Subject: Prosthetic hand for our fitting and trial service

Hello,

We run a rehabilitation service for people who have lost a hand. We build and maintain our own trial equipment, and now need an adult right-hand prosthesis, powered and controlled by two muscle electrodes. Expect 20 a year, all for supervised trials. Our therapists have both their hands, so we also need a holder with which they can carry and demonstrate it.

The hand must grip objects of uneven shape with all its digits, pinch small things between thumb and fingertip, and make a fist. It should carry 3.5 kg on a handle, pinch with at least 15 N and close from straight fingers within 2 s. A grip must stay when the current goes, and a helper must be able to open it without power. A 35 N knock on the pad of a fingertip or the thumb must break nothing, and half of that sideways must not turn the thumb away.

Please keep the hand under 700 g, and under 800 g with the holder. From the seat of its wrist thread to the middle fingertip it may measure 240 mm. The palm may be 100 mm wide across the knuckles and 50 mm thick, leaving out the thumb and its root.

It screws into the M12 x 1.5 thread of our forearm sockets, which is up to 20 mm deep. Supply and electrode signals come through that thread. The socket's battery gives 12 V and at most 2 A.

Wearers use it indoors under a glove, where it gets sweaty. Our own bench will service it with hand tools, so whatever wears must be replaceable there. Cost matters moderately: this is a middle-priced trial device, and function and repair come before the last saving.

Regards,
Head of the technical workshop

The designer's answer:

## What the loads ask of a digit

A 3.5 kg handle is 34 N, or 8.6 N a finger. If the handle lies on the outer segments, 12 mm past the middle joints, it acts up to 43 mm from the knuckle: 0.37 N m. A 15 N pinch acts 37.5 mm from the middle joint: 0.56 N m. The grip must outlast the current, so something between motor and fingers has to lock. It must also give way before a cord breaks.

## One pull for five digits

| Choice | Taken | Alternative | Why it loses |
|---|---|---|---|
| Drive | One motor, one shared cable | A motor per digit | Each needs its own reducer, and its own lock to hold without current: five of each to house and service |
| Sharing | Pulleys on sliding carriages | Rocking bars | With one finger blocked, a bar of 22 mm pitch tilts by asin(16.5/22) = 49° and sweeps the palm |
| Holding | Roller clutch | Self-locking worm | Under 50 % efficient; at the same closing speed, it cuts the pinch to about 9 N or less |
| Thumb rotation | By hand, with detents | Second gearmotor of this kind, 105 g | About 705 g in all |

The main cable runs from the capstan over a turning pulley to the palm side, then round a pulley on one carriage, an idler, the other carriage and a last idler, then through a sheath to the thumb. Each carriage has a second pulley, over which one cord joins two fingertips. A blocked finger leaves its cord to its neighbour. The stroke is 18.7 mm and a finger takes 16.5 mm of cord.

## Pull, pinch and speed

In closing, the 22 mm gearmotor gives 0.35 N m continuously and 0.77 N m briefly. Through 42:48 teeth and a 3.8 mm capstan radius that makes 105 and 232 N, or about 98 and 215 N after gear losses. Pulley losses leave some 80 and 176 N at the index finger, and 75 and 163 N at the thumb.

- Knuckle, handle: 80 N x 5.4 mm less 0.05 N m of spring is 0.38 N m continuously, against 0.37 at worst.
- Index pinch: the middle joint decides, with (176 x 4.2 - 27) / 37.5 = 19 N at the peak and 8 N continuously. The clutch keeps the peak.
- Thumb pinch: (163 x 5.1 - 20) / 47 = 17 N at its shortest lever.
- Closing: from straight fingers, a fist takes about 73 mm of main cable, which is about 1260° of the motor shaft. At 714°/s that is 1.8 s. A 44:1 gearhead would take 1.5 s, but opening needs 53:1.

## Locking, opening and giving way

Six 3 mm rollers wedge between a ring and a cam at 9.5°. They hold from a friction of tan 4.75° = 0.083, or 0.09 at worst where a gap is 0.06 mm off; traction grease gives 0.10 to 0.13. The motor's input first pushes the rollers free, then turns the cam. A screwdriver reaches the same input through the back cover.

Freeing the hardest grip may take 0.79 N m at worst, and with a 44:1 gearhead the motor would give 0.82. That margin is thin, and a hand that can't let go may trap someone. The gearmotor therefore reduces by 53:1 in the same length: opening gets 0.82 x 53 / 44 = 0.99 N m at the clutch, for which the gearhead is rated to bear 0.77 x 53 / 44 = 0.93 N m. The controller allows 1.38 A for opening but only 1.15 A for closing, so that no grip gets harder.

Two disc springs clamp the ring, which is set to slip at 1.1 N m: above the motor's torque, and 1.1 / 0.0038 = 290 N in the main cable. Friction can raise that to about 380 N at the thumb. A cord's spliced eye bears 800 N.

## Fingers that open on the bench

All four first segments are alike; only the little finger's tip is shorter. One cheek of each segment is screwed on, so pins sit in blind seats and springs and rollers can be laid in. Joints have 2 mm ground pins in bronze bushes. Two torsion springs open each joint.

A 35 N knock on a straight tip puts about 300 N on the nearer M2.5 screw of the knuckle base: 35 x 93 mm, shared by screws 9.5 and 3.5 mm from the shank's end.

The thumb turns on a 13 mm hub with notches at 0, 39 and 78°. Springs press a hardened wedge into them with about 107 N. It should hold 26 N sideways at the pad when greased, but only 17 N without any friction.

## Packing palm and wrist

The motor lies in the frame's back pocket, 0.2 mm above its floor. The carriages run on the palm side. The palm is thus about 43 mm thick.

A knock on the middle fingertip acts 209 mm above the stud's relief groove. That is 7.3 N m, or 98 MPa in a section of 9.8 mm outside and 6.5 mm inside. 7075-T6 yields at about 500 MPa, which leaves room for the groove's notch. At the frame's 8 mm edge, two M3 screws take about 0.8 kN each. In A2-70 they yield at 5.03 x 450 = 2.3 kN, and the knuckle base's M2.5 screws at 1.5 kN.

## Pieces for twenty hands a year

No tooling pays, so pieces are cut from bar or printed.

| Pieces | Material | Process and its demands |
|---|---|---|
| Frame, wrist parts, knuckle bases, digits, thumb carrier and swivel, drive plates, rail bars | Aluminium 7075-T6 | Milled, the adapter turned first; related seats in one set-up |
| Capstan, cable pulleys, holder sleeve | Aluminium 7075-T6 | Turned, the sleeve then milled; bores and grooves in one chucking |
| Covers, holder | PA12 | Powder printed; 1.4 and 1.8 mm cover walls |
| Clutch ring and cam | 100Cr6 | Turned, milled, hardened, ground |
| Clutch input | Stainless 316 | Turned, milled |
| Gears; guide pins | 42CrMo4 | Turned, gears hobbed |
| Thumb hub, detent wedge | Stainless 420 | Turned, milled, hardened |
| Joint, keeper and guide pulleys; carriages | Brass C360 | Turned; milled |
| Tendon rollers, posts, adjusters, axle | Stainless 303 | Turned, the adjusters then milled |
| Pulley studs | Stainless 304 | Turned; three are riveted and must be ductile enough to set, the last idler's is tapped and its slot milled |
| Joint bushes | Phosphor bronze | Turned, bonded |
| Joint springs | Stainless 304, spring-hard wire | Coiled |
| Other coil springs | Spring steel | Coiled |
| Two circuit boards | FR4 | Etched, reflowed |

Gearmotor, ball bearings, PTFE-lined bushes, ground pins, clutch rollers, disc springs, screws and cuff are bought.

## Cords and leads

Tendons are 0.8 mm braided polyethylene. The thumb's runs in a PTFE-lined steel sheath. No electric lead crosses a finger joint. The six-wire wrist lead passes the hollow stud and ends in a plug that fits through an M12 thread. Supply and ground each use two 1 A contacts.

## Assembly and service

The clutch is built on the motor plate and its slip torque set. The drive then goes onto the frame, followed by carriages, fingers and thumb. Cords are threaded and tightened, then wrist plate and adapter, main board, covers and holder follow. Four screws free each cover, and one frees each tip to reach the M3 cord adjuster. The holder's nut clamps a metal sleeve, not nylon.

Two screws free each carriage's slide. A worn carriage is exchanged whole, with its pulleys on: a screw behind its stud would stand 2 mm proud, and the palm leaves 1.9 mm. The last idler's stud has room behind it, so an M2 screw and a washer hold it from the frame's pocket.

Bushes and pins are bonded with a retaining compound of about 8 N/mm². It holds a joint bush with π x 3.17 x 2.65 x 8 = 211 N and a knuckle's keeper pin with π x 1.5 x 8.2 x 8 = 309 N. A punch and a bench vice push the pins out; an M2.5 tap, turned into a bush, draws it. The short keeper pins hold with only π x 1.5 x 2.2 x 8 = 83 N. The drive's four ball bearings hold with up to 2 x π x 8 x 3 x 8 = 1206 N, as the motor plate's two come out together; the vice and a drift press them out through the smaller bores behind them.

The middle idler's ball bearing is bonded to its riveted stud with π x 5.97 x 3.5 x 8 = 525 N. A small puller, hooked into the pulley's groove, draws both off. The turning pulley's axle is bonded in an open groove and is pushed out from behind.

## Check against the brief

| Target | Verdict |
|---|---|
| 20 a year | Met; no tooling |
| Hand 700 g, with holder 800 g | About 600 and 720 g estimated; to be weighed |
| Length 240 mm | Met, 216 mm |
| Palm 100 x 50 mm | Met, about 88 x 43 mm |
| Uneven objects, pinch and fist | Cable sharing and thumb positions provide them; to be tested |
| 3.5 kg | To be tested; the knuckle has 0.38 N m for 0.37 at worst, and more after a brief peak. Smooth, wide objects need the glove's friction |
| Pinch 15 N | 17 N calculated, briefly driven; to be tested |
| Close in 2 s | 1.8 s calculated with the 53:1 gearhead; to be tested |
| Hold and open without current | To be tested on the first clutch |
| 35 N knock | The worked sections of finger and wrist hold; on the thumb it puts about 0.2 kN on the farther M2 hub screw, which in A2-70 yields at 0.9 kN; a gripping digit may give way from about 35 N as the clutch slips; to be tested |
| 17.5 N sideways on thumb | 26 N greased, but 17 N frictionless, which is short; to be tested, and if the thumb turns below 17.5 N, the detent needs stronger springs |
| M12 x 1.5, 20 mm deep | Met, 18.5 mm stud; the lead runs through it |
| 12 V, 2 A | Met, 1.45 A at most |
| Two muscle electrodes | The main board has an input for each; control to be tested |
| Holder for the therapists | Has a 24 mm grip bar; to be tried |
| Indoors, sweat | Aluminium is anodised, but joints are open and rely on the glove, which keeps the sweat in. Their springs are therefore of stainless wire, about a tenth softer than plain spring steel; to be tested. The palm isn't sealed either, and its clutch, gears and coil springs are of steel that can rust: seals or stainless parts must be settled first |
| Own service | To be tested: cords, springs, tendon rollers, whole carriages and the last idler's pulley change with hand tools. Joint bushes, guide pins, keeper pins, the turning pulley's axle, the middle idler's bearing and the drive's ball bearings are bonded, and by calculation come out at up to 530 N, the drive's at up to 1.2 kN, which hand tools can give; the compound's hold in use and the puller's grip on the middle idler have to be tested |
| Middle price | Not costed |

The cords bend round 3 mm roller waists and wear there. They are renewed at each service, when the slip torque is also checked.

Two trials come before use:

- Opening: no hand goes to a wearer before it is tried, also on a low battery.
- Bonds: release waits for the test of their hold too.

design.py (build123d, millimetres) builds the pieces and their assembly, and ends with product, the parts list, where each made piece names the folder of its shop programs. Its other words: bodies: what moves as one, the first standing still; joins: how the copies of a body hold; joints: a tree, each at 0 in the pose drawn; stops: copies that meet at the end of a range; couples: gears, screws, belts and cables; followers: pushed along until they touch; springs: their two ends; cables: drawn only; order: each copy with the way it comes from, and how far; show: about six seconds of the product at work; stands: false if it is held, hung or bolted down; mounted: what a wall, door or bench holds; set: formed after fitting; yearly: how many are made in a year; spec: the ratings, loads, sizes and flows of such a product; drives: what moves each axis; tools: tool points with their payload; harnesses: wires and cables with their ends, holds and runs, cut to length. Part 1 of 4:

FILE: design.py
"""Prosthetic right hand: one gearmotor closes five digits through a roller clutch, a capstan and a cable differential."""

import functools
import math

from build123d import *


# Hand coordinates: z = 0 on top of the wrist plate, the palm toward -y, the thumb toward +x.
# A corner of an outline is (u, v) or (u, v, radius).
LIFT = 45
PITCH = {1.6: 0.35, 2: 0.4, 2.5: 0.45, 3: 0.5}  # ISO 261 coarse
CLEAR = {1.6: 1.8, 2: 2.2, 2.5: 2.7, 3: 3.2}  # ISO 273 fine, but medium for M1.6
HEAD_ROOM = {1.6: 3.2, 2: 4, 2.5: 4.8}  # counterbores for ISO 4762
BOND, PIN_PLAY, LEAD_IN = 0.03, 0.05, 0.3  # BOND: play on the diameter for retaining compound
# Screws and nuts go in with threadlocker; the tendon adjusters and the screws of the covers, which are undone at each service, have a nylon patch.
# All aluminium is clear anodised and sealed against sweat; where steel runs or slips on it, it is hard anodised.

# A finger joint: the pin along x, the pad toward -y, the first segment toward +z, the forked tongue toward -z.
SEGMENT = 31
FRONT, BACK, HALF, WINDOW = -8, 6.8, 8, 4
SWING = 8.3
EAR_R, TONGUE, LEDGE, FORK, NECK, HEEL = 5.2, 2.2, 3.85, 0.9, -2.2, -3
FORK_END, OUTER_FORK_END = ((-8, -5.6), (8, -5.6)), ((-8, -6.8), (8, -6.8))
JOINT_PIN, EAR_BORE, EAR_HUB = (2, 12), 3.2, 3.6  # over the flanges of its bushes, a tongue has 0.2 of end play between the cheeks
BUSH_BORE, BUSH, BUSH_FLANGE = JOINT_PIN[0] + 0.03, (EAR_BORE - BOND, EAR_HUB - FORK - 0.05), (4.8, 0.3)  # greased bronze, bonded, which leaves the hub free of hoop stress; diameter and length
TENDON_D, TENDON_WAY, SHEATH_D = 0.8, 1.4, 2  # the way passes a cord's eye, or the sheath's liner
# The tendon's lever at a bend of 0, 45, 70 and 90 degrees: knuckle 5.1, 6.4, 6.9, 5.4; middle joint 4.2, 4.2, 4.8, 5.1; thumb 5.1, 6.6, 6.7.
KNUCKLE_R, KNUCKLE_PULLEY_D, JOINT_R, JOINT_PULLEY_D, JOINT_PULLEY_W, GROOVE = 5.1, 10.6, 4.2, 8.8, 1.6, 0.9
KNUCKLE_ROLLER_AT, ROLLER_AT, ROLLER_D, ROLLER_W, ROLLER_WAIST, ROLLER_PIN = (-6, 6.4), (-6, 4.8), 4.6, 7.6, (3, 2), (1.5, 10)
# A right-hand and a left-hand spring of stainless wire open each joint: a finger's pair with 0.29 N mm a degree and 1140 MPa at most, the thumb's with 0.66 and 1040.
# They hold the digits open against 1.8 times their weight. The middle joints start first, and the thumb lands as the fist closes.
# Wound up by a full bend, a coil is 3.9 long when solid, and has 4.6 between ear and pocket.
FINGER_COIL, THUMB_COIL, COIL_OUT, COIL_GAP, LEG_ANGLE, LEGS = (0.6, 5), (0.7, 4), 4.65, 0.04, 45, (6.3, 6)  # wire and turns; outer radius
PRELOAD = {"knuckle": 70, "middle": 37, "thumb": 30}  # degrees wound up at the straight joint
POCKET_R, POCKET_X, MANDREL_R = 4.9, 6.8, 2.8
LUG_X, LUG_Y, LEDGE_RAMP = TONGUE + 0.15, COIL_OUT + 0.1, 0.7  # a lug keeps the wound spring in its cheek until the ledge's ramp takes the leg over
CHEEK_SCREW_AT, CHEEK_SCREW_SEAT = (4.6, 6.1), -4.8
CHEEK_END = [(BACK, HEEL, 0.8), (2.5, -5.6, 4), (FRONT, -5.6, 5)]
SPINE_Y = 5.7
SPINE_END = [(SPINE_Y, HEEL), (SPINE_Y, 2, 2), (2.8, 5, 1), (2.8, 7.8, 1), (SPINE_Y, 10, 2)]
WEB = (11, 20.1, 1.6)  # from, to, thickness
CHEEK_RELIEF = (-0.3, SEGMENT / 2, 7, 9)  # y, z, width, length
FACE_HALF, SIDE_FROM, BACK_R = 4.7, (1.5, -2.3), 1.5

# Outer segment and fingertip: z from the middle joint toward the tip.
OUTER_SECTION = (7.4, -7.5, 5.6)  # at the seam: half width, front, back
SEAM = 24.5
OUTER_ROWS = [(-HEEL, *OUTER_SECTION[:2], BACK), (9, *OUTER_SECTION[:2], BACK), (SEAM, *OUTER_SECTION)]
LIP = [(-7.5, SWING), (-7.5, 6.9), (-7.1, 7.1), (-5.6, SWING)]
TENON, TENON_Y, TENON_BORE = (8, 10, 2.6, 10.4), -1, 5.2  # width, depth, corner, length
SOCKET = TENON[3] + 0.2
TIP_SCREW_AT, TIP_SCREW_SEAT = (-3.8, -8), 5.4
CROSS_HOLE_AT, KEEPER_PIN = (-5, 10.1), (1.5, 10)
SPOT_FACE_D, SPOT_FACE_X = 2, -5.4  # the cross hole is drilled from a flat in the bevel on the little finger's side
KEEPER_AT, SHORT_KEEPER = (-0.8, 6.3), (1.5, 4)  # it keeps the tendon wrapped round the middle joint's pulley
TENDON_Y = KEEPER_AT[0] + (SHORT_KEEPER[0] + TENDON_D) / 2
# Under each tip the tendon's spliced eye lies on a pin in the slotted head of a hollow screw, which takes up 3.5 of cord
ADJUSTER, ADJUSTER_HEAD, ADJUSTER_RELIEF = (3, 5), (4, 4.4), (2.3, 1.5)  # across and long: thread, hexagon, relief
EYE_SLOT, EYE_PIN, EYE_PIN_Z = (1.6, 3.6), (1.5, 4), 2.8
ADJUSTER_OUT, CORD_HOLE = 0.8, (1.6, 7.6)
# z from the seam, half width, front, back
TIP_ROWS = [(0, *OUTER_SECTION), (4.5, 7.4, -8.1, 5.3), (9, 7.4, -8.6, 4.9), (13, 7.2, -8.4, 4.5), (16.8, 6.8, -7.1, 4.1), (20, 5.9, -5, 3.6), (22.2, 4.4, -2.6, 2.8), (23, 2.8, -0.9, 1.7)]
SHORT_ROWS = [(0, *OUTER_SECTION), (2.8, 7.3, -7.9, 5.3), (5.6, 7.1, -7.6, 4.9), (8.3, 6.6, -6.5, 4.4), (10.8, 5.6, -4.5, 3.8), (12.5, 4.2, -2.3, 2.9), (13.2, 2.7, -0.7, 1.8)]
TIP_SLOT = ((-0.6, 9.5, 0.55), (0.5, 19.6, 1.6))  # y, z and radius of each end
SHORT_SLOT = ((-1, 4.6, 0.55), (0.7, 9.9, 1.5))
SLOT_FLOOR = 2.2

# Knuckle x and z, fan toward the little finger, and the knuckle's bend as the hand stands.
KNUCKLE_Y = -2.5
FINGERS = {"index": (34, 111.3, 0.5, 0), "middle": (11.1, 116.8, 8, 29), "ring": (-15, 113.8, 9.5, 0), "little": (-36.2, 105.3, 13, 0)}
MIDDLE_BEND = 21
BLOCK = [(-4.5, -7.4, 1), (4.5, -7.4, 1), (6, -4, 2), (6, BACK, 2), (-6, BACK, 2), (-6, -4, 2)]
BLOCK_FOOT, BASE_KEEPER_AT = -12, (-5.8, -10.1)
KEEPER_R, KEEPER_PULLEY_D = 2, 4.2  # a pulley on the keeper pin holds the tendon off dead centre in the fist
SHANK_X, SHANK_Y, SHANK_END, SHANK_SCREWS = (-5.7, 3.3), (1.5, 5.5), -24.8, (-15.3, -21.3)
FORK_FLOOR = ((-3.4, BLOCK_FOOT), (BACK, -0.6))

# Thumb carrier: z along the swivel axis from its underside.
CARRIER_AT, CARRIER_LEAN = (46.7, -18.5, 43.4), 17
CARRIER_X, CARRIER_BACK, REBATE_X = (-8.5, 9), 18.5, 5
CARRIER_PLAN = [(CARRIER_X[0], -9, 1.5), (CARRIER_X[1], -9, 7), (CARRIER_X[1], 20.5), (CARRIER_X[0], 20.5)]
CARRIER_SIDE = [(-9, 0), (20.5, 0, 5), (20.5, 39.5), (2.6, 39.5, 1.6), (-0.5, 44, 1), (-9, 44)]
CARRIER_FRONT = [(CARRIER_X[0], 0), (CARRIER_X[1], 0, 3.5), (CARRIER_X[1], 44), (CARRIER_X[0], 44)]
FACET = [(9, 10.7, 39.5), (9, 20.5, 17), (5.6, 20.5, 39.5)]
CARRIER_SCOOP = (2, 47.5, 11, -4)  # x, z, diameter, and the y where it ends
SILL, ARM_HALF = 8, 5.5
CARRIER_WINDOW = [(-10, SILL), (11, SILL, 1.6), (11, 17.5, 1.6), (LEDGE, 17.5), (LEDGE, 28.5, 2), (0.5, 35.5, 1.6), (-10, 35.5)]
SHEATH_WAY = [(-1, SILL, 2.2), (15.5, SILL, 2.2), (15.5, 33, 2.2), (-1, 33, 2.2)]
CARRIER_WALL = 3
CHEEK_HOLES = [(12.6, 23.7, 4.2), (6.7, 24.8, 1.8), (7, 20, 1.8), (17.2, 20.1, 1.8), (17.4, 14.3, 1.8)]  # y, z, diameter
CARRIER_SCREWS = [(-5.8, 4), (-5.4, 36.2), (1, 36.2)]  # x, z
CORD_RELIEF = (1.2, 8.5, 38.3)  # depth, and the y and z where it starts: the index finger's cord passes the carrier's inner corner
HUB_D, HUB_FLANGE, HUB_RECESS, HUB_SCREWS, HUB_THREAD, END_PLAY = 13, (14.6, 1), 15, [(0, 3.2), (0, -3.2)], 4.6, 0.1
HUB_KEY, HUB_KEY_PLAY = (9.6, 2.4, 1.2), 0.06  # length, width, height; room at each flank in the swivel's slot
# Two nested springs seat the detent's hardened wedge with 107 N on the rounded edges of a notch: it holds 1.0 N m without friction and 1.5 greased, which is 26 N at the thumb's pad.
# It would jam only from a friction of 0.3.
DETENT_Z, DETENT_BORE, DETENT_SUNK, DETENTS = 4.4, 6.2, 2, (0, 39, 78)  # sunk: the spring's seat in the frame
NOTCH_D, NOTCH_CIRCLE, NOTCH_EDGE, NOTCH_FLOOR = 2.4, 6.2, 0.7, 2
PLUNGER_D, PLUNGER_L, NOSE_L, NOSE_TIP, NOSE_FLANK = DETENT_BORE - 0.14, 3.5, 1, 1.9, 35
PLUNGER_FLAT, PLUNGER_PIN_AT = 2.1, (-1, 8.9)  # a pin under the plunger's flat keeps the wedge upright; x, y
PLUG_AT = (5, 12.5)
GREASE_WAY = (4.1, 5.7, 1.5)  # x, z, diameter
THUMB_YAW, THUMB_RISE, THUMB_PIVOT = 12, 22, (18.5, 25)
SWIVEL_TOP, RIB_GROOVE = 15, 12
ARM = [(-27, 18.6, 0.6), (-26, 21.2), (-13, 21.2), (-8.5, SWIVEL_TOP, 2.1)]
ARM_NECK, NECK_BACK = (-7.2, BACK, -18, -5.3), -5
THUMB_TURN, THUMB_FLEX = 90, 71
MOUTH_AT, MOUTH_ANGLE, MOUTH_LENGTH, SHEATH_SEAT = (-5.2, -7.3), 8, 2.2, 5  # where the tendon leaves the swivel, from the thumb's joint
THUMB_SECTION, THUMB_SEAM = (8, -8, 6.4), 34
THUMB_ROWS = [(-9, 8.2, FRONT, 7), (10, 8.2, FRONT, 7), (THUMB_SEAM, *THUMB_SECTION)]
THUMB_END, THUMB_END_R = -7.6, (6.6, 2.5)  # corners seen from the side and from the back
THUMB_TIP_ROWS = [(0, *THUMB_SECTION), (4.5, 8.2, -8.4, 7.2), (9, 8.2, -8.2, 7.8), (13, 8, -7.2, 8), (16.5, 7.4, -5.4, 7.8), (19.3, 6.3, -2.8, 7.1), (21, 4.6, 0, 5.9), (21.6, 2.8, 1.8, 4.6)]
THUMB_SLOT = ((0.4, 7.5, 0.55), (1.6, 17.4, 1.6))
THUMB_ROOM = [(-10, -9), (9, -9), (9, HEEL), *SPINE_END[:3], (2.8, 12, 1.6), (1.2, 13.4, 1), (1.2, 16.6, 1.6), (-5.6, 16.6, 2.1), (-5.6, 10.8, 1), (-10, 9)]
THUMB_SCREWS = [CHEEK_SCREW_AT, (3.6, 16)]
OIL_HOLE, RIB_HOLE = (2.5, -3.3, 1.2), (-12.7, 11.7, 1.2)  # y, z, diameter
NAIL_STEP = [(THUMB_SECTION[2] - 0.1, -1), (THUMB_SECTION[2] - 0.1, 6.5, 1.1), (10, 8), (10, -1)]  # y, z from the seam

# Frame. Its edges: z, left x, right x.
FRAME_Y, FLOOR_Y = (-5, 3), -2.5
EDGES = [(0, -22, 21), (5, -25, 22.6), (12, -27.8, 24.9), (24, -31, 28.6), (37, -34.6, 32.6), (50, -38.2, 36), (63, -41.7, 37.4), (76, -45, 37.6), (87, -46, 37.6), (96, -45, 37.6), (103, -42.6, 37.4), (110, -39, 36.5)]
COVER_SCREWS = [(22.6, 16.5, -7.4, 12.2), (18.6, 101.6, -11.4, 7.2), (-41.6, 79, -13.4, 11.2), (-23.3, 9, -13.4, 11.2)]  # x, z, y under the palm's and the back's screw head
FRAME_POCKET = [(-12.5, -4), (12.5, -4), (12.5, 10.2, 1.5), (18.8, 10.2, 2.6), (18.8, 19.5, 3), (26, 22.5, 2.6), (30, 36, 2.6), (26.4, 40.5, 3), (26.4, 48.5, 3), (32, 53, 2.6), (22.6, 84.5, 2.6), (5.5, 86.5, 2),
                (5.5, 99, 2.6), (-5, 99, 2.6), (-5, 86.5, 1), (-24.5, 86.5, 2.6), (-24.5, 81.3, 2), (-37.6, 78.5, 2.6), (-37.6, 75, 2), (-41.7, 72, 2.6), (-26.6, 14.6, 2.6), (-19.5, 12.8, 3), (-12.5, 10.2, 1.5)]
FRAME_WINDOWS = [(-12.5, 12.5, -8, 9.5), (-29, -13, 52, 66), (6.5, 21, 52, 68), (-10, 12.5, 13, 33.5)]  # x and z, from and to
GEAR_WELL, GEAR_WELL_Y = (-27.5, 12, 75.7, 81.1), -4.2  # its floor keeps slack cord out of the teeth
PALM_WALL, BACK_WALL, COVER_FOOT, COVER_EDGE, BOSS_D = 1.8, 1.4, 1.2, 2, 6.8
RUN_OUT_W, RUN_OUT_R, RUN_OUT_ANGLE = 3.4, 0.8, 17  # the lower palm screw's counterbore opens square to the cover's flank, where a lip would be too thin to print
# The palm's ribs, each from (x, z) to (x, z): they stand on the frame beside the carriages and the board, rest on the rail bars, and bridge the board and its leads
# 150 N through a knob sags the palm 0.5 at most, where the carriages have 1.9.
RIB_W, RIB_GAP, BRIDGE_W, BRIDGE_Y = 1.6, 0.1, 3, -10.3
UPPER_RIB_Z = 89.5  # this rib crosses the upper rail bars beyond the carriages' travel
FRAME_RIBS = [((-30.9, 49), (-30.9, 72)), ((-11.1, 53), (-11.1, UPPER_RIB_Z)), ((2.3, 54), (8.4, 80.5)), ((21.7, 50), (26.2, 69.5)), ((-11.1, 54), (2.3, 54)), ((-11.1, 67), (5.3, 67)), ((-11.1, 80.5), (8.4, 80.5)),
              ((-2, 80.5), (-2, 100)), ((-23, 18), (-23, 30)), ((21, 23), (21, 31)), ((-15, 4), (-15, 10)), ((15, 3.4), (15, 5))]
BAR_RIBS = [((-40, 41.5), (40, 41.5)), ((-50, UPPER_RIB_Z), (30, UPPER_RIB_Z))]
BOARD_RIBS = [((-40, 23), (40, 23)), ((-40, 5.5), (40, 5.5))]
SHEATH_NOTCH = [(14, 11.2), (9.6, 11.2, 2), (6, 15.6, 3), (5.4, 22), (14, 22)]  # in the carrier's y and z: the thumb's sheath passes inside the palm's wall
# For each row of edges: depth at the left, middle and right, and how far in from the left and right edge that depth is reached.
PALM_ROWS = [(8.5, 9, 8, 6, 12), (11.2, 11.4, 10.6, 7, 14), (12.2, 12.2, 12.6, 8, 17), (12.3, 11.6, 14, 9, 19), (12.3, 11, 14.6, 10, 18), (12.3, 10.8, 14.4, 11, 15), (12.3, 10.8, 13.6, 12, 13), (12.3, 11.2, 12.6, 13, 11), (11.8, 11.8, 11.6, 13, 10), (9.6, 11, 10.2, 11, 8), (7.6, 9, 8.2, 8, 6), (6.4, 6.8, 6.6, 6, 5)]
BACK_ROWS = [(10.5, 11.5, 10, 10, 12), (14.5, 16.4, 14, 11, 14), (18, 19.7, 17.8, 12, 17), (19.2, 19.4, 18.4, 13, 20), (19.4, 19.4, 18.4, 15, 24), (19.6, 19.4, 18.2, 17, 26), (20, 19.7, 18.2, 19, 25), (20.4, 20.3, 18.5, 21, 22), (18.7, 19.5, 16.8, 22, 17), (12.4, 14.6, 12, 20, 11), (7.6, 9.6, 8, 14, 8), (4.4, 5, 4.4, 8, 6)]
BACK_FLARE = (0, 0, 0, 0, 0, 0.6, 2, 3.2, 3.6, 3.8, 3.4, 2.5)  # how far the back cover swells past the frame's right edge
PALM_TOP = [(-50, 90.7), (-43.5, 94.9, 3), (-28.5, 98, 8), (-20.5, 104.1, 5), (-5, 106.3, 20), (6, 107.6, 8), (16, 108.7, 8), (26, 102.7, 12), (38, 102.7, 3), (42, 97.7)]
BACK_TOP = [(-50, 88), (-42, 96, 5), (-16, 105, 30), (12, 107, 30), (44, 99)]
RELEASE_HOLE, RELEASE_SLOT = 4, (1.2, 1.4)  # a screwdriver turns the clutch's input and opens the hand without current
LABEL, LABEL_AT, LABEL_LEAN = (26, 75, 0.2), (-5.2, 52.3), 9

# Wrist
WRIST_PLAN, WRIST_RIB, WRIST_T, WRIST_GAP, WRIST_SLOT, WRIST_BEVEL = (42, 30, 5), 4, 3.5, 25, 1, 0.6
WRIST_SCREW_X, WRIST_THREAD, SPIGOT_D, SPIGOT_H, LEAD_BORE = 16.5, 6.5, 12, 2, 6.5
FLANGE_D, FLANGE_FLATS, FLANGE_T = 44, 32, 3
FLANGE_SCREWS = [(x, y) for x in (-10, 10) for y in (-11, 11)]
ADAPTER_NECK, STUD, STUD_RELIEF = (18, 11), (12, 1.5, 18.5), (9.8, 3)  # M12x1.5 stud of a prosthetic terminal device
NECK_FLATS = (15, 3)  # across, length; they key the hand in the holder's sleeve
GROMMET_BORE, GROMMET_L, GROMMET_FLANGE = 2.2, 8, (9, 1.5)  # it grips the wrist lead in the adapter

# Holder and cuff
HOLDER_X, HOLDER_NOSE, HOLDER_T = (-18, 43), -32, 14
RAMP_AT, RAMP_ANGLE, RAMP_LENGTH, RAMP_T = (18, -35), 40, 68, 6
RAMP_HOLES, RAMP_HOLE = [(-5.5, 50), (21, 50)], (17, 10)
GRIP_AT, GRIP_D, GRIP_X = (69.5, 15.5), 24, (-27, 52)
HOLDER_BOSS, NUT_SEAT, NUT_ROOM, LEAD_WAY = 32, -30.5, 27, (5, 4.5, -25)
SLEEVE_D, SLEEVE_FLANGE, SLEEVE_SEAT, SLEEVE_SUNK, SLEEVE_BOND = 18, (26, 22), -23.5, 3, 0.3  # flange: diameter, flats
SLEEVE_PROUD = 0.3  # the washer bears on the sleeve's end, so that the nut clamps no nylon
PLUG_BAY, WRIST_PLUG_AT = (11, 8, 31), 19  # width, height and end of the room for the wrist lead's plug
TIE_AT, TIE_ROOM, TIE_BAR = 38, (6, 15, 10.5), (3, 2.2)  # a bar over the lead for its cable tie
WASHER, NUT = (13, 24, 2.5), (18, 6)
CUFF_AT, CUFF_T, CUFF_HEM = (8, 2), 3, (4, 0.7)
CUFF_TOP = [(-60, -19), (-15, -16, 80), (22, -7, 60), (46, 5, 18), (75, -16)]  # x, z
CUFF_SLOPE = [(-14, 3), (34, -13)]  # y, z
CUFF_PANELS = [(-17, -19), (-34, -46), (-60, -46), (-60, -19)], [(33, -3), (50, -14, 2), (52, -24), (75, -24), (75, 10), (33, 10)]  # x, z of the sewn-on webbing and loop fabric
CUFF_ROWS = [(-LIFT, 59, 26), (-28, 61, 28), (-10, 58, 27), (8, 52, 23)]  # z and half axes

# Drive, on the back of the frame
DRIVE_Y, CLUTCH_X = 8.7, -19.2
MODULE, PINION_TEETH, WHEEL_TEETH, GEAR_W, GEAR_HUB, BACKLASH = 0.5, 42, 48, 3, (11, 4.5), 0.05
MOTOR_X = CLUTCH_X + MODULE * (PINION_TEETH + WHEEL_TEETH) / 2
MOTOR_D, MOTOR_L, MOTOR_PILOT, MOTOR_PCD, MOTOR_SCREW_ANGLES, SHAFT_D, SHAFT_FLAT = 22, 58, (10, 1), 17, (30, 150, 270), 4, 1.5
PLATE_Z, PLATE_T, PLATE_BOSS, PLATE_FOOT, PLATE_SCREWS = 69, 3, 6.8, 5.8, (-33.7, -3.5)  # the screws lie clear of the carriages
FOOT_DOWEL, PLATE_DOWELS = (2, 5), (CLUTCH_X, 9.6)  # two dowels each keep the motor plate and the capstan's bracket in line; bonded in the frame, so that none creeps out under a carriage
PLATE_PLAN = [(-36.6, FLOOR_Y), (12.5, FLOOR_Y), (14.2, 6, 3), (14.2, 19.6, 10.5), (-30.6, 19.6, 3), (-36.6, 4.5, 2)]
GEAR_Z, GEAR_COLLAR, SET_SCREW, GEAR_SCREW_Z = PLATE_Z + PLATE_BOSS + 1.1, 1.85, (3, 4), GEAR_W + 2
SHAFT_BEARING, CAPSTAN_BEARING, CLOSE_FIT = (4, 8, 3), (4, 11, 4), 0.02  # an MR84 and a 694 bearing
SHAFT_SEAT, CAPSTAN_SEAT, JOURNAL, BEARING_LIP, COLLAR_D = SHAFT_BEARING[1] + CLOSE_FIT, CAPSTAN_BEARING[1] + BOND, SHAFT_D - 0.01, 7, 5.2  # a g6 shaft
# Overload relief: two disc springs clamp the clutch's ring between motor plate and lid with about 500 N, and four nuts are set on a torque gauge until it slips at 1.1 N m.
# The digits then give way at 290 N in the main cable, 380 at the thumb: half of what a cord's eye bears. The capstan's sensor follows the slip.
RING_BORE, RING_D, RING_H, RING_EAR, RING_EAR_R = 17, 21, 9, (9.2, 8), 2.6
LID_T, LID_BOSS, RING_SPIGOT = 2.4, (10, 2), (RING_BORE - 2 * CLOSE_FIT, 1)
DISC_SPRING, DISC_FITTED, SPRING_PLATE = (20, 10.2, 0.8, 1.35), 1.1, (14, 2)  # DIN 2093 B 20: outside, inside, thickness, free height; the plate's bore and thickness
SLIP_POST, SLIP_POST_HEAD, SLIP_RELIEF, SLIP_THREAD, SLIP_NUT = (3, 15.8), (4.2, 1), (1.8, 1.1), (2.5, 4.7), (5, 2)  # across and long
# Rollers, cam and ring are of 60 HRC and ground: 1590 MPa of Hertz pressure in the hardest grip, 1840 when the ring slips.
# The cam's three arcs keep the wedge within 0.9 degrees where a gap is 0.06 off. It holds from a friction of 0.083, at worst 0.09; the traction grease gives 0.10 to 0.13.
# Freeing it takes 0.31 to 0.66 N m, at worst 0.79, and the motor gives 0.99; after a hard grip the ring first slips a little.
CLUTCH_ROLLER, WEDGE, CAM_H, CAM_R, CAM_FLAT = (3, 5), 9.5, 5, 6, 5
DOG_ANGLE, DOG_R, DISC_T = 29.6, (6.3, 8.1), 1.4
KEY_W, KEY_R, KEY_H, KEY_PLAY = 1.6, 3.3, 2.2, 0.34  # a dog meets its roller after 2.8 degrees, the key its slot after 5.9: a wedge may be 0.05 off either way
CAPSTAN_R, CAPSTAN_Z, CAPSTAN_W, CAPSTAN_FLANGE, CAPSTAN_HUB = 3.8, 37, 6.2, 0.7, (11, 5.8, 45.5)  # hub: diameter, sleeve, its top
ANCHOR_R, ANCHOR_HOLE, DEAD_TURNS, LEAD_OFF_Z = 4.1, 1, 3, 35.5  # the cable is knotted above its hole in the hub, behind turns that never unwind; the height at which it leaves in a grip
BRACKET_Z, BRACKET_SCREW, BRACKET_DOWEL, BRACKET_ROOM = (23, 32.9), (5, 29.6), (5.5, 25), 9.6
BRACKET_PLAN = [(-8.2, FLOOR_Y - DRIVE_Y), (8.2, FLOOR_Y - DRIVE_Y), (8.2, 8.4, 2.8), (-3.4, 6.2, 5), (-8.2, -0.4, 6)]
MAGNET, SENSOR_BOARD, SENSOR_HOLE, SENSOR_TURN = (3, 2.5), (21, 10, 1), 7.7, 45
MAGNET_SEAT = (MAGNET[0] + 0.1, 0.5)  # in the shaft's end

# Differential, on the palm side of the frame
CABLE_Y = -7
CARRIAGES = {"inner": (19.2, 13), "outer": (-21, 0)}  # x at the upper stop, and the rails' lean toward the index finger
FOLLOWER_Z, PULLEY_SPAN, STROKE, WOUND = 83, 13.8, 18.7, 3.1  # top pulley at the upper stop; WOUND: stroke used as the hand stands
MAIN_R, MAIN_D, MAIN_BEARING, MAIN_SHOULDER = 7.6, 16.2, (6, 13, 3.5), (7.2, 0.25)  # the main cable's three half turns run on ball bearings, ISO 15 618/6
MAIN_JOURNAL = (MAIN_BEARING[0] - BOND, MAIN_BEARING[2])
PULLEY_R, PULLEY_D, PULLEY_BUSH, GROOVE_OFF = 4.7, 10.6, (4, 5.5, 3), 0.3  # the groove lies off the middle, toward the stud's head
STUD_HOLE, STUD_HEAD, PULLEY_GAP = 3.5, (6.5, 0.4), 0.2  # the hardest grip bends a stud's shank with 210 MPa, or 236 round a thread
STUD_D, STUD_JOURNAL = STUD_HOLE - 0.02, (PULLEY_BUSH[0] - 0.03, PULLEY_GAP + PULLEY_BUSH[2] + 0.05)
IDLER_SCREW, IDLER_WASHER, IDLER_THREAD, IDLER_SLOT = (2, 4), (CLEAR[2], 5, 0.3), 4, (0.8, 0.5)  # the last idler's stud; slot: width, depth
RAIL, RAIL_BORE, RAIL_Y, RAIL_X, RAIL_DEPTH = (2, 50), 2.1, -10.9, 5.4, 4
CARRIAGE_T, CARRIAGE_HEAD, CARRIAGE_TAIL = 3.8, (15, 3, -8), 7.4  # head: width, top, bottom
GUARD_X, GUARD_TOP, GUARD_GAP = 3, -3, 0.25  # two horns of the carriage keep slack cord in both grooves
BAR_T, BAR_FOOT, BAR_FOOT_Z, BAR_SCREW = 8.8, 6, -5.6, (2.5, 8)
MIDDLE_IDLER, LAST_IDLER, STUD_SEAT = (-5.5, 43.8), (22.1, 41), (7.5, 0.3)  # x, z; the spot face for the middle stud's shoulder
GUIDE_R, GUIDE_D, GUIDE_W, GUIDE_BORE, GUIDE_HEAD, GUIDE_SHANK = 3.6, 8.2, 2.2, 3, 0.5, (2.5, 3.5)  # the groove's root is eight cords across
GUIDE_HUB = (4.6, 1.95)
GUIDE_SIDES, GUIDE_Z = {"index": -1, "middle": -1, "ring": -1, "little": 1}, -16.4  # one guide under each knuckle turns its cord by 40 degrees at most
TURN_AXLE, TURN_WINDOW, TURN_SLANT, TURN_OUT = (STUD_JOURNAL[0], 7), (3.4, 13), 20, 0.4  # the turning pulley points at the capstan, and stands clear of the carriage's
TURN_PAD = (-12, 11.6, 4.4, 2.2)  # x from and to, half height, and the y of its back
SHEATH_ANGLE, POST_RUN, POST, POST_SHANK = 66, 6.6, (4.8, 4.2), (STUD_HOLE, 4)

# Main board, under the differential
BOARD, BOARD_AT, BOARD_LIFT, BOARD_HOLES = (39, 23, 1), (-1, 23.6), 1.5, [(-16.6, -8.4), (16.6, 8.4)]
BOARD_CORNER, SENSOR_CORNER, SOCKETS = 2, 4, {"J1": 0.1, "J2": 12.1, "J3": -9.9}
# Leads: net and colour, from pin 1 on; a contact bears 1 A, so the motor's current takes two
WRIST_LEAD = [*2 * [("VBAT", "red")], *2 * [("GND", "black")], ("EMG_CLOSE", "orange"), ("EMG_OPEN", "yellow")]
MOTOR_LEAD = [*2 * [("MOTOR_A", "red")], *2 * [("MOTOR_B", "white")], ("+3V3", "brown"), ("GND", "black"), ("ENC_A", "blue"), ("ENC_B", "violet")]
SENSOR_LEAD = [("GND", "black"), ("+3V3", "red"), ("SDA", "blue"), ("SCL", "yellow")]
# Coil springs: wire, outer diameter, active coils, free length
CLUTCH_COIL, RAIL_COIL, DETENT_COIL, INNER_DETENT_COIL = (0.2, 1.9, 7, 5), (0.3, 2.9, 30, 37), (1.2, 6, 4.25, 12.2), (0.65, 3.3, 10, 13.4)


# Places

HAND = Pos(0, 0, LIFT)
TO_X, FROM_X, TO_BACK, TO_PALM, DOWN = Rot(0, 90, 0), Rot(0, -90, 0), Rot(-90, 0, 0), Rot(90, 0, 0), Rot(180, 0, 0)  # where a piece's z points
FLIP = Rot(0, 180, 0)  # a middle joint is a knuckle turned over
SEATS = {n: Pos(x, KNUCKLE_Y, z) * Rot(0, -fan, 0) for n, (x, z, fan, _) in FINGERS.items()}
BASE = {n: HAND * SEATS[n] for n in FINGERS}
FIRST = {n: BASE[n] * Rot(FINGERS[n][3], 0, 0) for n in FINGERS}
FAR_END = Pos(0, 0, SEGMENT) * FLIP
OUTER = {n: FIRST[n] * Pos(0, 0, SEGMENT) * Rot(MIDDLE_BEND, 0, 0) for n in FINGERS}
CARRIER_SEAT = Pos(CARRIER_AT) * Rot(0, -CARRIER_LEAN, 0)
CARRIER = HAND * CARRIER_SEAT
SWIVEL = CARRIER * Rot(0, 0, THUMB_YAW)
THUMB_JOINT = Pos(0, -THUMB_PIVOT[0], THUMB_PIVOT[1]) * Rot(90 - THUMB_RISE, 0, 0) * Rot(0, 0, 180)  # the pad faces the fingers
THUMB = SWIVEL * THUMB_JOINT
MOUTH = THUMB_JOINT * Pos(0, *MOUTH_AT) * Rot(MOUTH_ANGLE, 0, 0) * Pos(0, 0, -MOUTH_LENGTH)  # the sheath's end, z along the tendon
TONGUES = [*BASE.values(), *(p * FLIP for p in OUTER.values()), THUMB]  # knuckles, middle joints, thumb
FORKS = [*FIRST.values(), *(p * FAR_END for p in FIRST.values()), THUMB]
ROLLERS = 4 * [KNUCKLE_ROLLER_AT] + 4 * [ROLLER_AT] + [KNUCKLE_ROLLER_AT]
TIPS = [*(p * Pos(0, 0, SEAM) for p in OUTER.values()), THUMB * Pos(0, 0, THUMB_SEAM)]
ADJUSTERS = [p * Pos(0, TENDON_Y, ADJUSTER_OUT - SOCKET) for p in TIPS]
MOTOR = HAND * Pos(MOTOR_X, DRIVE_Y, 0)
CLUTCH = HAND * Pos(CLUTCH_X, DRIVE_Y, 0)
RING_Z = PLATE_Z - RING_H
CAM_Z = RING_Z + RING_SPIGOT[1] + 0.2
LID_BEARING_Z = RING_Z - LID_T
SPRING_PLATE_Z = LID_BEARING_Z - 2 * DISC_FITTED - SPRING_PLATE[1]
SHAFT_END = BRACKET_Z[0] + 5
CAPSTAN_SCREW_Z = CAPSTAN_Z + 5.8
SENSOR = CLUTCH * Pos(0, 0, BRACKET_Z[0] - SENSOR_BOARD[2]) * Rot(0, 0, SENSOR_TURN)
LANES = {n: Pos(x, RAIL_Y, FOLLOWER_Z) * Rot(0, lean, 0) for n, (x, lean) in CARRIAGES.items()}  # a carriage at its upper stop
BAR_TOP = CARRIAGE_HEAD[1]
BAR_LOW = BAR_TOP - RAIL[1] + 2 * RAIL_DEPTH
BARS = [lane * end for lane in LANES.values() for end in (Pos(0, 0, BAR_LOW), Pos(0, 0, BAR_TOP) * FLIP)]
SLIDERS = {n: HAND * lane * Pos(0, 0, -WOUND) for n, lane in LANES.items()}
RAIL_SPRING = CARRIAGE_HEAD[2] - WOUND - BAR_LOW
GUIDES = {n: tuple((SEATS[n] * Pos(side * GUIDE_R, 0, GUIDE_Z)).position)[::2] for n, side in GUIDE_SIDES.items()}  # x, z
TURN_AT = (CARRIAGES["outer"][0] - MAIN_R - TURN_OUT, CABLE_Y, LEAD_OFF_Z + PULLEY_R)  # where the cable leaves the turning pulley
TURN_SEAT = Pos(TURN_AT) * Rot(0, 0, -TURN_SLANT) * Pos(-GROOVE_OFF, PULLEY_R, 0)  # the middle of its axle, which lies along x
POST_SEAT = Pos(LAST_IDLER[0], CABLE_Y, LAST_IDLER[1]) * Rot(0, 90 - SHEATH_ANGLE, 0) * Pos(PULLEY_R, 0, POST_RUN)  # z along the cable
BOARD_SEAT = Pos(BOARD_AT[0], FRAME_Y[0] - BOARD_LIFT, BOARD_AT[1]) * TO_PALM
ROLLER_CIRCLE = (RING_BORE - CLUTCH_ROLLER[0]) / 2
HUB_R, HUB_TOP = HUB_D / 2 - 0.03, SILL + END_PLAY
EDGE_Y = ((HUB_R - NOTCH_EDGE) ** 2 + NOTCH_CIRCLE**2 - (NOTCH_D / 2 + NOTCH_EDGE) ** 2) / (2 * NOTCH_CIRCLE)  # the centre of a notch's rounded edge
EDGE_X, FLANK = math.sqrt((HUB_R - NOTCH_EDGE) ** 2 - EDGE_Y**2), math.radians(NOSE_FLANK)
NOSE_Y = EDGE_Y + NOTCH_EDGE / math.sin(FLANK) - (EDGE_X - NOSE_TIP / 2) / math.tan(FLANK)  # the seated wedge's tip
PLUNGER_PIN_Z = DETENT_Z - PLUNGER_FLAT - PIN_PLAY - KEEPER_PIN[0] / 2
DETENT_SPRING = round(CARRIER_BACK + DETENT_SUNK - NOSE_Y - NOSE_L - PLUNGER_L, 2)
CLUTCH_SPRING = ROLLER_CIRCLE - CLUTCH_ROLLER[0]
FLANGE_Z = -WRIST_RIB - WRIST_T
SHOULDER = -FLANGE_T - ADAPTER_NECK[1]


def at(place, x=0, y=0, z=0):
    return [round(v, 3) for v in (place * Pos(x, y, z)).position]


def way(place, x, y, z):
    return [round(v, 6) for v in ((place * Pos(x, y, z)).position - place.position).normalized()]


def polar(r, degrees):
    return r * math.cos(math.radians(degrees)), r * math.sin(math.radians(degrees))


# Features

CUT, KEEP, HERE = Mode.SUBTRACT, Mode.INTERSECT, Location()
UP = (Align.CENTER, Align.CENTER, Align.MIN)
X, Y, Z = Vector(1, 0, 0), Vector(0, 1, 0), Vector(0, 0, 1)


def outline(corners):
    with BuildSketch() as s:
        Polygon(*[c[:2] for c in corners], align=None)
        for u, v, *r in corners:
            if r:
                fillet(s.vertices().sort_by_distance((u, v, 0))[0], r[0])
    return s.sketch


def box(u0, u1, v0, v1, *r):
    return outline([(u0, v0, *r), (u1, v0, *r), (u1, v1, *r), (u0, v1, *r)])


def disc(d, u=0, v=0):
    with BuildSketch() as s:
        with Locations((u, v)):
            Circle(d / 2)
    return s.sketch


def along_x(sketch, x0, x1, mode=Mode.ADD, place=HERE):
    """Extrudes a sketch in (y, z)."""
    extrude(place * (Plane.YZ.offset(x0) * sketch), x1 - x0, way_of(place, X), mode=mode)


def along_y(sketch, y0, y1, mode=Mode.ADD, place=HERE):
    """Extrudes a sketch in (x, z)."""
    extrude(place * (Plane.XZ.offset(-y0) * sketch), y1 - y0, way_of(place, Y), mode=mode)


def along_z(sketch, z0, z1, mode=Mode.ADD, place=HERE):
    """Extrudes a sketch in (x, y)."""
    extrude(place * (Plane.XY.offset(z0) * sketch), z1 - z0, way_of(place, Z), mode=mode)


def way_of(place, axis):
    return (place * Pos(axis)).position - place.position


def turned(corners):
    """Revolves an outline in (r, z) about z."""
    revolve(Plane.XZ * outline(corners), Axis.Z)


def hole(mouth, into, d, depth, place=HERE):
    with Locations(place * Plane(mouth, z_dir=into).location):
        Cylinder(d / 2, depth, align=UP, mode=CUT)


def lead_in(mouth, into, d, place=HERE):
    with Locations(place * Plane(mouth, z_dir=into).location):
        Cone(d / 2 + LEAD_IN, d / 2 - LEAD_IN, 2 * LEAD_IN, align=UP, mode=CUT)


def seat_bore(mouth, into, d, depth):
    hole(mouth, into, d, depth)
    lead_in(mouth, into, d)


def pointed(mouth, into, d, depth):
    """A blind hole that ends in the drill's point."""
    hole(mouth, into, d, depth)
    with Locations(Plane(mouth, z_dir=into).offset(depth)):
        Cone(d / 2, 0.05, 0.3 * d - 0.03, align=UP, mode=CUT)


def tapped(mouth, into, d, depth, place=HERE):
    """A blind thread, and the core hole that runs on under it."""
    hole(mouth, into, d, depth, place)
    hole(mouth, into, d - PITCH[d], depth + 2 * PITCH[d], place)


def reamed(mouth, into, d, depth, place=HERE):
    """A blind seat, and the drilled hole that runs on under it."""
    hole(mouth, into, d, depth, place)
    hole(mouth, into, d - 0.2, depth + 0.6, place)


def countersunk(mouth, into, d, depth, place=HERE):
    """For an ISO 10642 screw."""
    hole(mouth, into, CLEAR[d], depth, place)
    with Locations(place * Plane(mouth, z_dir=into).location):
        Cone(1.12 * d, d / 2, 0.62 * d, align=UP, mode=CUT)


def tongue(place=HERE, fork_floor=FORK_END):
    """The forked half of a joint: two ears with hubs for the bushes, the heel that stops it straight, and ledges for the springs' legs."""
    with BuildSketch() as ear:
        Circle(EAR_R)
        add(box(NECK, BACK, -SWING - 0.5, HEEL))
        fillet([v for v in ear.vertices() if v.Y < -1 and abs(math.hypot(v.X, v.Y) - EAR_R) < 0.01], 1.05)
    along_x(ear.sketch, -TONGUE, TONGUE, place=place)
    along_x(disc(2 * MANDREL_R), -EAR_HUB, EAR_HUB, place=place)
    ledge = [(LEDGE - LEDGE_RAMP, COIL_OUT), (LEDGE, COIL_OUT + LEDGE_RAMP), (LEDGE, BACK)]
    along_z(outline(ledge + [(-x, y) for x, y in reversed(ledge)]), -SWING - 0.5, HEEL, place=place)
    (y0, z0), (y1, z1) = fork_floor
    along_x(outline([(-12, z0), (y0, z0), (y1, z1), (y1, 7), (-12, 7)]), -FORK, FORK, CUT, place)
    hole((-HALF, 0, 0), X, EAR_BORE, 2 * HALF, place)
    for side in (1, -1):
        lead_in((side * EAR_HUB, 0, 0), -side * X, EAR_BORE, place)


def swing_room():
    """What the cheeks sweep as the joint bends."""
    with BuildSketch() as s:
        Circle(SWING)
        add(outline([(-14, -SWING), (0, -SWING), (0, -5.4), (BACK + 0.9, -5.4), (BACK + 0.9, 12), (-14, 12)]))
    return s.sketch


def pin_seats(side, roller=ROLLER_AT, place=HERE, screwed_on=False):
    """In the cheek on that side: the spring's pocket, mandrel and lug, and the seats of the joint pin and the roller's pin."""
    free_lug, wall_lug = box(LUG_Y, SPINE_Y - 0.05, HEEL + 0.1, -1.3), outline([(LUG_Y, HEEL), (SPINE_Y, HEEL), (SPINE_Y, 1), (LUG_Y, -1.8)])
    along_x(free_lug if screwed_on else wall_lug, side * LUG_X, side * WINDOW, place=place)
    with BuildSketch() as pocket:
        Circle(POCKET_R)
        add(Rot(0, 0, LEG_ANGLE) * outline([(2.4, 0), (COIL_OUT, 0), (COIL_OUT, LEGS[1] + 1.3, 1.05), (2.4, LEGS[1] + 1.3, 1.05)]))
        Circle(MANDREL_R, mode=CUT)
    along_x(pocket.sketch, side * WINDOW, side * POCKET_X, CUT, place)
    reamed((0, 0, 0), side * X, JOINT_PIN[0], JOINT_PIN[1] / 2 + 0.1, place)
    hole((0, *roller), side * X, ROLLER_PIN[0] + PIN_PLAY, ROLLER_PIN[1] / 2 + 0.1, place)
    for centre, d in (((0, 0), JOINT_PIN[0]), (roller, ROLLER_PIN[0] + PIN_PLAY)):
        lead_in((side * WINDOW, *centre), side * X, d, place)


def digit_section(half, front, back, pad=0.6, corner=0.18):
    """Across an outer segment or tip: a flat pad, bevels to the sides, a rounded back."""
    depth = back - front
    right = [(pad * half, front, 0.16 * depth), (half, front + 0.25 * depth, 0.2 * depth), (half, back, corner * depth)]
    return outline(right + [(-x, y, r) for x, y, r in reversed(right)])


def digit(rows, ruled=False, **shape):
    loft([Plane.XY.offset(z) * digit_section(*size, **shape) for z, *size in rows], ruled=ruled)


def tenon_section(play=0):
    width, depth, corner, _ = TENON
    return box(-width / 2 + play, width / 2 - play, TENON_Y - depth / 2 + play, TENON_Y + depth / 2 - play, corner)


def tip_socket(seam):
    """The tenon's socket, the thread of the tendon's adjuster under it, and the counterbore of the side screw."""
    floor, (y, z) = seam - SOCKET, TIP_SCREW_AT
    along_z(tenon_section(), floor, seam, CUT)
    tapped((0, TENDON_Y, floor), -Z, *ADJUSTER)
    hole((0, TENDON_Y, floor), -Z, *CORD_HOLE)
    hole((0, y, seam + z), X, CLEAR[1.6], 2 * HALF)
    hole((TIP_SCREW_SEAT, y, seam + z), X, HEAD_ROOM[1.6], HALF)


# Fingers


@functools.cache
def segment_skin():
    with BuildPart() as p:
        for z, side_from in zip((-6, SEGMENT + 6), SIDE_FROM):
            with BuildSketch(Plane.XY.offset(z)) as s:
                with BuildLine():
                    for k in (1, -1):
                        Bezier((k * FACE_HALF, FRONT), (k * HALF, FRONT + 1.4), (k * HALF, side_from))
                    Line((-FACE_HALF, FRONT), (FACE_HALF, FRONT))
                    Polyline((HALF, side_from), (HALF, BACK), (-HALF, BACK), (-HALF, side_from))
                make_face()
                fillet(s.vertices().group_by(Axis.Y)[-1], BACK_R)
        loft(ruled=True)
        along_x(outline(CHEEK_END + [(y, SEGMENT - z, r) for y, z, r in reversed(CHEEK_END)]), -2 * HALF, 2 * HALF, KEEP)
    return p.part


def cheek_relief(side):
    y, z, width, length = CHEEK_RELIEF
    along_x(box(y - width / 2, y + width / 2, z - length / 2, z + length / 2, 2.2), side * WINDOW, side * POCKET_X, CUT)


def make_first_segment():
    """One cheek with the back wall and the web between the two windows; the other cheek is screwed on."""
    with BuildPart() as p:
        add(segment_skin())
        split(bisect_by=Plane.YZ.offset(WINDOW), keep=Keep.BOTTOM)
        with BuildSketch(mode=Mode.PRIVATE) as room:
            end = [(-10, -7), (9, -7), (9, HEEL), *SPINE_END]
            add(outline(end + [(y, SEGMENT - z, *r) for y, z, *r in reversed(end)]))
            add(box(-10, FRONT + WEB[2], *WEB[:2]), mode=CUT)
        along_x(room.sketch, -WINDOW, HALF, CUT)
        cheek_relief(-1)
        pin_seats(-1, KNUCKLE_ROLLER_AT)
        pin_seats(1, place=FAR_END)
        y, z = CHEEK_SCREW_AT
        for height in (z, SEGMENT - z):
            hole((-HALF, y, height), X, CLEAR[1.6], 2 * HALF)
            hole((CHEEK_SCREW_SEAT, y, height), -X, HEAD_ROOM[1.6], HALF)
    return p.part


def make_segment_cheek():
    with BuildPart() as p:
        add(segment_skin())
        split(bisect_by=Plane.YZ.offset(WINDOW), keep=Keep.TOP)
        cheek_relief(1)
        pin_seats(1, KNUCKLE_ROLLER_AT, screwed_on=True)
        pin_seats(-1, place=FAR_END, screwed_on=True)
        y, z = CHEEK_SCREW_AT
        for height in (z, SEGMENT - z):
            hole((WINDOW, y, height), X, 1.6, HALF)
    return p.part


def make_knuckle_base():
    with BuildPart() as p:
        along_z(outline(BLOCK), BLOCK_FOOT, HEEL)
        along_x(swing_room(), -HALF, HALF, CUT)
        tongue(fork_floor=FORK_FLOOR)
        left, right = SHANK_X[0] + 0.03, SHANK_X[1] - 0.03
        along_y(outline([(left, BLOCK_FOOT), (left, SHANK_END, 3), (right, SHANK_END, 3), (right, BLOCK_FOOT)]), *SHANK_Y)
        for z in SHANK_SCREWS:
            countersunk((0, SHANK_Y[1], z), -Y, 2.5, 5)
        hole((-HALF, *BASE_KEEPER_AT), X, KEEPER_PIN[0] + PIN_PLAY, 2 * HALF)
    return p.part

def make_outer_segment():
    with BuildPart() as p:
        digit(OUTER_ROWS, ruled=True)
        along_x(swing_room(), -HALF, HALF, CUT, FLIP)
        tongue(FLIP, OUTER_FORK_END)
        along_x(outline(LIP), -LEDGE, LEDGE)
        tip_socket(SEAM)
        for centre in (KEEPER_AT, CROSS_HOLE_AT):
            hole((-HALF, *centre), X, KEEPER_PIN[0] + PIN_PLAY, 2 * HALF)
        hole((SPOT_FACE_X, *CROSS_HOLE_AT), -X, SPOT_FACE_D, HALF)
    return p.part


def tip(rows, slot, **shape):
    """A sculpted tip with a tear-shaped slot in each side, on a tenon."""
    (y0, z0, r0), (y1, z1, r1) = slot
    heading = math.degrees(math.atan2(z1 - z0, y1 - y0))
    flare = 90 + math.degrees(math.asin((r1 - r0) / math.hypot(y1 - y0, z1 - z0)))
    small, large = ([Vector(y, z) + Vector(polar(r, heading + a)) for a in angles] for y, z, r, angles in ((y0, z0, r0, (flare, 180, -flare)), (y1, z1, r1, (-flare, 0, flare))))
    with BuildSketch() as tear:
        with BuildLine():
            ThreePointArc(*small)
            Line(small[2], large[0])
            ThreePointArc(*large)
            Line(large[2], small[0])
        make_face()
    floor = max(r[1] for r in rows) - OUTER_SECTION[0] + SLOT_FLOOR
    with BuildPart() as p:
        digit(rows, **shape)
        for side in (1, -1):
            along_x(tear.sketch, side * floor, side * 2 * HALF, CUT)
        along_z(tenon_section(0.03), -TENON[3], 0)
        chamfer(p.edges().group_by(Axis.Z)[0], 0.5)
        hole((0, TENDON_Y, -TENON[3]), Z, TENON_BORE, TENON[3] + z0 - 1.5)
        hole((-HALF, *TIP_SCREW_AT), X, 1.6, 2 * HALF)
    return p.part


def make_fingertip():
    return tip(TIP_ROWS, TIP_SLOT)


def make_short_fingertip():
    return tip(SHORT_ROWS, SHORT_SLOT)


# Thumb

THUMB_SHAPE = {"pad": 0.8, "corner": 0.26}


@functools.cache
def thumb_skin():
    with BuildPart() as p:
        digit(THUMB_ROWS, ruled=True, **THUMB_SHAPE)
        _, half, front, back = THUMB_ROWS[0]
        side, plan = THUMB_END_R
        along_x(outline([(front - 0.1, THUMB_END, side + 0.6), (back + 0.1, THUMB_END, side), (back + 0.1, 50), (front - 0.1, 50)]), -2 * HALF, 2 * HALF, KEEP)
        along_y(outline([(-half - 0.1, THUMB_END - 0.1, plan), (half + 0.1, THUMB_END - 0.1, plan), (half + 0.1, 50), (-half - 0.1, 50)]), -20, 20, KEEP)
    return p.part


def thumb_cheek_room(play):
    return box(-12, 12, -12, THUMB_SEAM - TENON[3] - 2 + play)


def make_thumb_body():
    with BuildPart() as p:
        add(thumb_skin())
        along_x(thumb_cheek_room(0), WINDOW, 2 * HALF, CUT)
        along_x(outline(THUMB_ROOM), -WINDOW, HALF, CUT)
        pin_seats(-1, KNUCKLE_ROLLER_AT)
        tip_socket(THUMB_SEAM)
        hole((0, *OIL_HOLE[:2]), -X, OIL_HOLE[2], 2 * HALF)
        for y, z in THUMB_SCREWS:
            tapped((WINDOW, y, z), -X, 1.6, 4.8)
        hole((WINDOW, *CHEEK_SCREW_AT), -X, 1.6 - PITCH[1.6], 2 * HALF)
    return p.part


def make_thumb_cheek():
    with BuildPart() as p:
        add(thumb_skin())
        along_x(thumb_cheek_room(-0.05), WINDOW, 2 * HALF, KEEP)
        pin_seats(1, KNUCKLE_ROLLER_AT, screwed_on=True)
        for y, z in THUMB_SCREWS:
            hole((WINDOW, y, z), X, CLEAR[1.6], HALF)
            hole((-CHEEK_SCREW_SEAT, y, z), X, HEAD_ROOM[1.6], HALF)
    return p.part


def make_thumb_tip():
    with BuildPart() as p:
        add(tip(THUMB_TIP_ROWS, THUMB_SLOT, **THUMB_SHAPE))
        along_x(outline(NAIL_STEP), -2 * HALF, 2 * HALF, CUT)
    return p.part


def make_thumb_swivel():
    """The block on the hub, and the ribbed arm that carries the thumb's joint out of the carrier."""
    _, y, z = at(MOUTH, z=-SHEATH_SEAT)
    lean = math.tan(math.radians(THUMB_RISE + MOUTH_ANGLE))  # of the face that the sheath enters
    with BuildPart() as p:
        along_x(outline([(0, HUB_TOP), (-10, HUB_TOP, 2), *ARM, (0, SWIVEL_TOP)]), -ARM_HALF + 0.05, ARM_HALF - 0.05)
        along_z(disc(2 * ARM_HALF - 0.1), HUB_TOP, SWIVEL_TOP)
        along_x(box(*ARM_NECK), -LEDGE, LEDGE, place=THUMB_JOINT)
        along_x(outline([(NECK_BACK, SWIVEL_TOP, 1.6), (10, SWIVEL_TOP), (y + 10 * lean, z + 10), (NECK_BACK, z - (y - NECK_BACK) / lean, 1.6)]), -HALF, HALF, CUT)
        along_x(swing_room(), -HALF, HALF, CUT, THUMB_JOINT)
        along_y(box(-LEDGE, LEDGE, -RIB_GROOVE, RIB_GROOVE, 2.1), BACK, 3 * BACK, CUT, THUMB_JOINT)
        tongue(THUMB_JOINT)
        hole((-HALF, *RIB_HOLE[:2]), X, RIB_HOLE[2], 2 * HALF)
        hole((0, 0, 0), Z, TENDON_WAY, MOUTH_LENGTH + 1, MOUTH)
        pointed((0, y, z), way_of(MOUTH, Z), SHEATH_D + 0.1, SHEATH_SEAT)
        along_x(box(-HUB_KEY[1] / 2, HUB_KEY[1] / 2, 0, HUB_TOP + HUB_KEY[2] + 1.1, 1.05), -HALF, HALF, CUT)
        for x, y in HUB_SCREWS:
            tapped((x, y, HUB_TOP), Z, 2, HUB_THREAD)
    return p.part


def make_thumb_carrier():
    inner, outer = CARRIER_X
    with BuildPart() as p:
        along_z(outline(CARRIER_PLAN), -1, 50)
        along_x(outline(CARRIER_SIDE), inner - 1, outer + 1, KEEP)
        along_y(outline(CARRIER_FRONT), -10, 22, KEEP)
        a, b, c = map(Vector, FACET)
        split(bisect_by=Plane(a, z_dir=(b - a).cross(c - a)), keep=Keep.BOTTOM)
        along_z(box(inner - 1, REBATE_X, CARRIER_BACK, 22), -1, 50, CUT)
        along_x(outline(CARRIER_WINDOW), -ARM_HALF, outer + 1, CUT)
        along_x(outline(SHEATH_WAY), inner - 1, outer - CARRIER_WALL, CUT)
        x, z, d, end = CARRIER_SCOOP
        along_y(disc(d, x, z), -10, end, CUT)
        for y, z, d in CHEEK_HOLES:
            hole((outer, y, z), -X, d, CARRIER_WALL + 1)
        hole((0, 0, 0), Z, HUB_D, HUB_TOP + 0.3)
        hole((0, 0, 0), Z, HUB_RECESS, HUB_FLANGE[1])
        hole((0, CARRIER_BACK, DETENT_Z), -Y, DETENT_BORE, CARRIER_BACK)
        x, y = PLUNGER_PIN_AT
        hole((inner, y, PLUNGER_PIN_Z), X, KEEPER_PIN[0] + PIN_PLAY, x + KEEPER_PIN[1] / 2 - inner)
        depth, y, z = CORD_RELIEF
        along_x(box(y, 30, z, 50, 1.6), inner, inner + depth, CUT)
        # grease goes from the screw under the carrier to the back, and by a groove that the frame closes to the detent and the hub
        x, z, d = GREASE_WAY
        tapped((*PLUG_AT, 0), Z, 2.5, 4.6)
        hole((x, CARRIER_BACK, z), -Y, d, CARRIER_BACK - PLUG_AT[1])
        along_y(box(0, REBATE_X - 0.05, z - 1.1, z + 1.1, 1.05), CARRIER_BACK - 0.8, CARRIER_BACK, CUT)
        for x, z in CARRIER_SCREWS:
            tapped((x, CARRIER_BACK, z), -Y, 2.5, 5.8)
    return p.part


# Covers


def cover_body(rows, rim_y, side, wall=0.0):
    """A cover's outside, or with wall its inside, lofted through one arch for each row of the frame's edges."""
    with BuildPart() as p:
        for k, ((z, x0, x1), (left, middle, right, run0, run1)) in enumerate(zip(EDGES, rows)):
            a, b = max(k - 1, 0), min(k + 1, len(rows) - 1)
            thick = wall * math.hypot(1, (rows[b][1] - rows[a][1]) / (EDGES[b][0] - EDGES[a][0]))
            start, end, foot = x0 + wall, x1 - 1.1 * wall, -0.5 * wall
            flare = BACK_FLARE[k] * (side > 0)
            arch = [(start, foot), (start, 0.65 * (left - thick)), (x0 + 0.3 * run0 + 0.6 * wall, left - thick), (x0 + 1.3 * run0, left - thick), ((x0 + x1) / 2, middle - thick),
                    (x1 - 1.1 * run1, right - thick), (x1 - 0.45 * run1 - 0.6 * wall + flare, right - thick), (end + flare, 0.35 * (right - thick)), (end + 0.3 * flare, foot)]
            with BuildSketch(Plane.XY.offset(z)):
                with BuildLine():
                    curve = BSpline([(x, rim_y + side * depth) for x, depth in arch], [0, 0, 0, *range(7), 6, 6, 6], 3)
                    Line(curve @ 1, curve @ 0)
                make_face()
        loft()
    return p.part


def ribs(lines, width=RIB_W):
    with BuildSketch() as s:
        for start, end in lines:
            SlotCenterPoint((Vector(start) + Vector(end)) / 2, end, width)
    return s.sketch


def palm_supports():
    """Ribs that take a grip's load to the frame, a post over the middle idler, and posts that keep a slack cable from lifting over the guide pins."""
    face, far, bars = FRAME_Y[0] - RIB_GAP, -30, RAIL_Y - CARRIAGE_T / 2 - RIB_GAP
    with BuildPart() as p:
        for centre in GUIDES.values():
            along_y(disc(GUIDE_D, *centre), face - GUIDE_TOP - GUIDE_HEAD - 0.2, far)
        for bar in BARS:
            along_y(bar_plan(0.6), bars - RAIL_Y, -RAIL_Y, CUT, bar)
        along_y(disc(MAIN_SHOULDER[0], *MIDDLE_IDLER), face - MAIN_SHOULDER[1] - MAIN_JOURNAL[1], far)
        along_y(ribs(FRAME_RIBS), face, far)
        along_y(ribs(BAR_RIBS, BRIDGE_W), bars, far)
        along_y(ribs(BOARD_RIBS, BRIDGE_W), BRIDGE_Y, far)
    return p.part
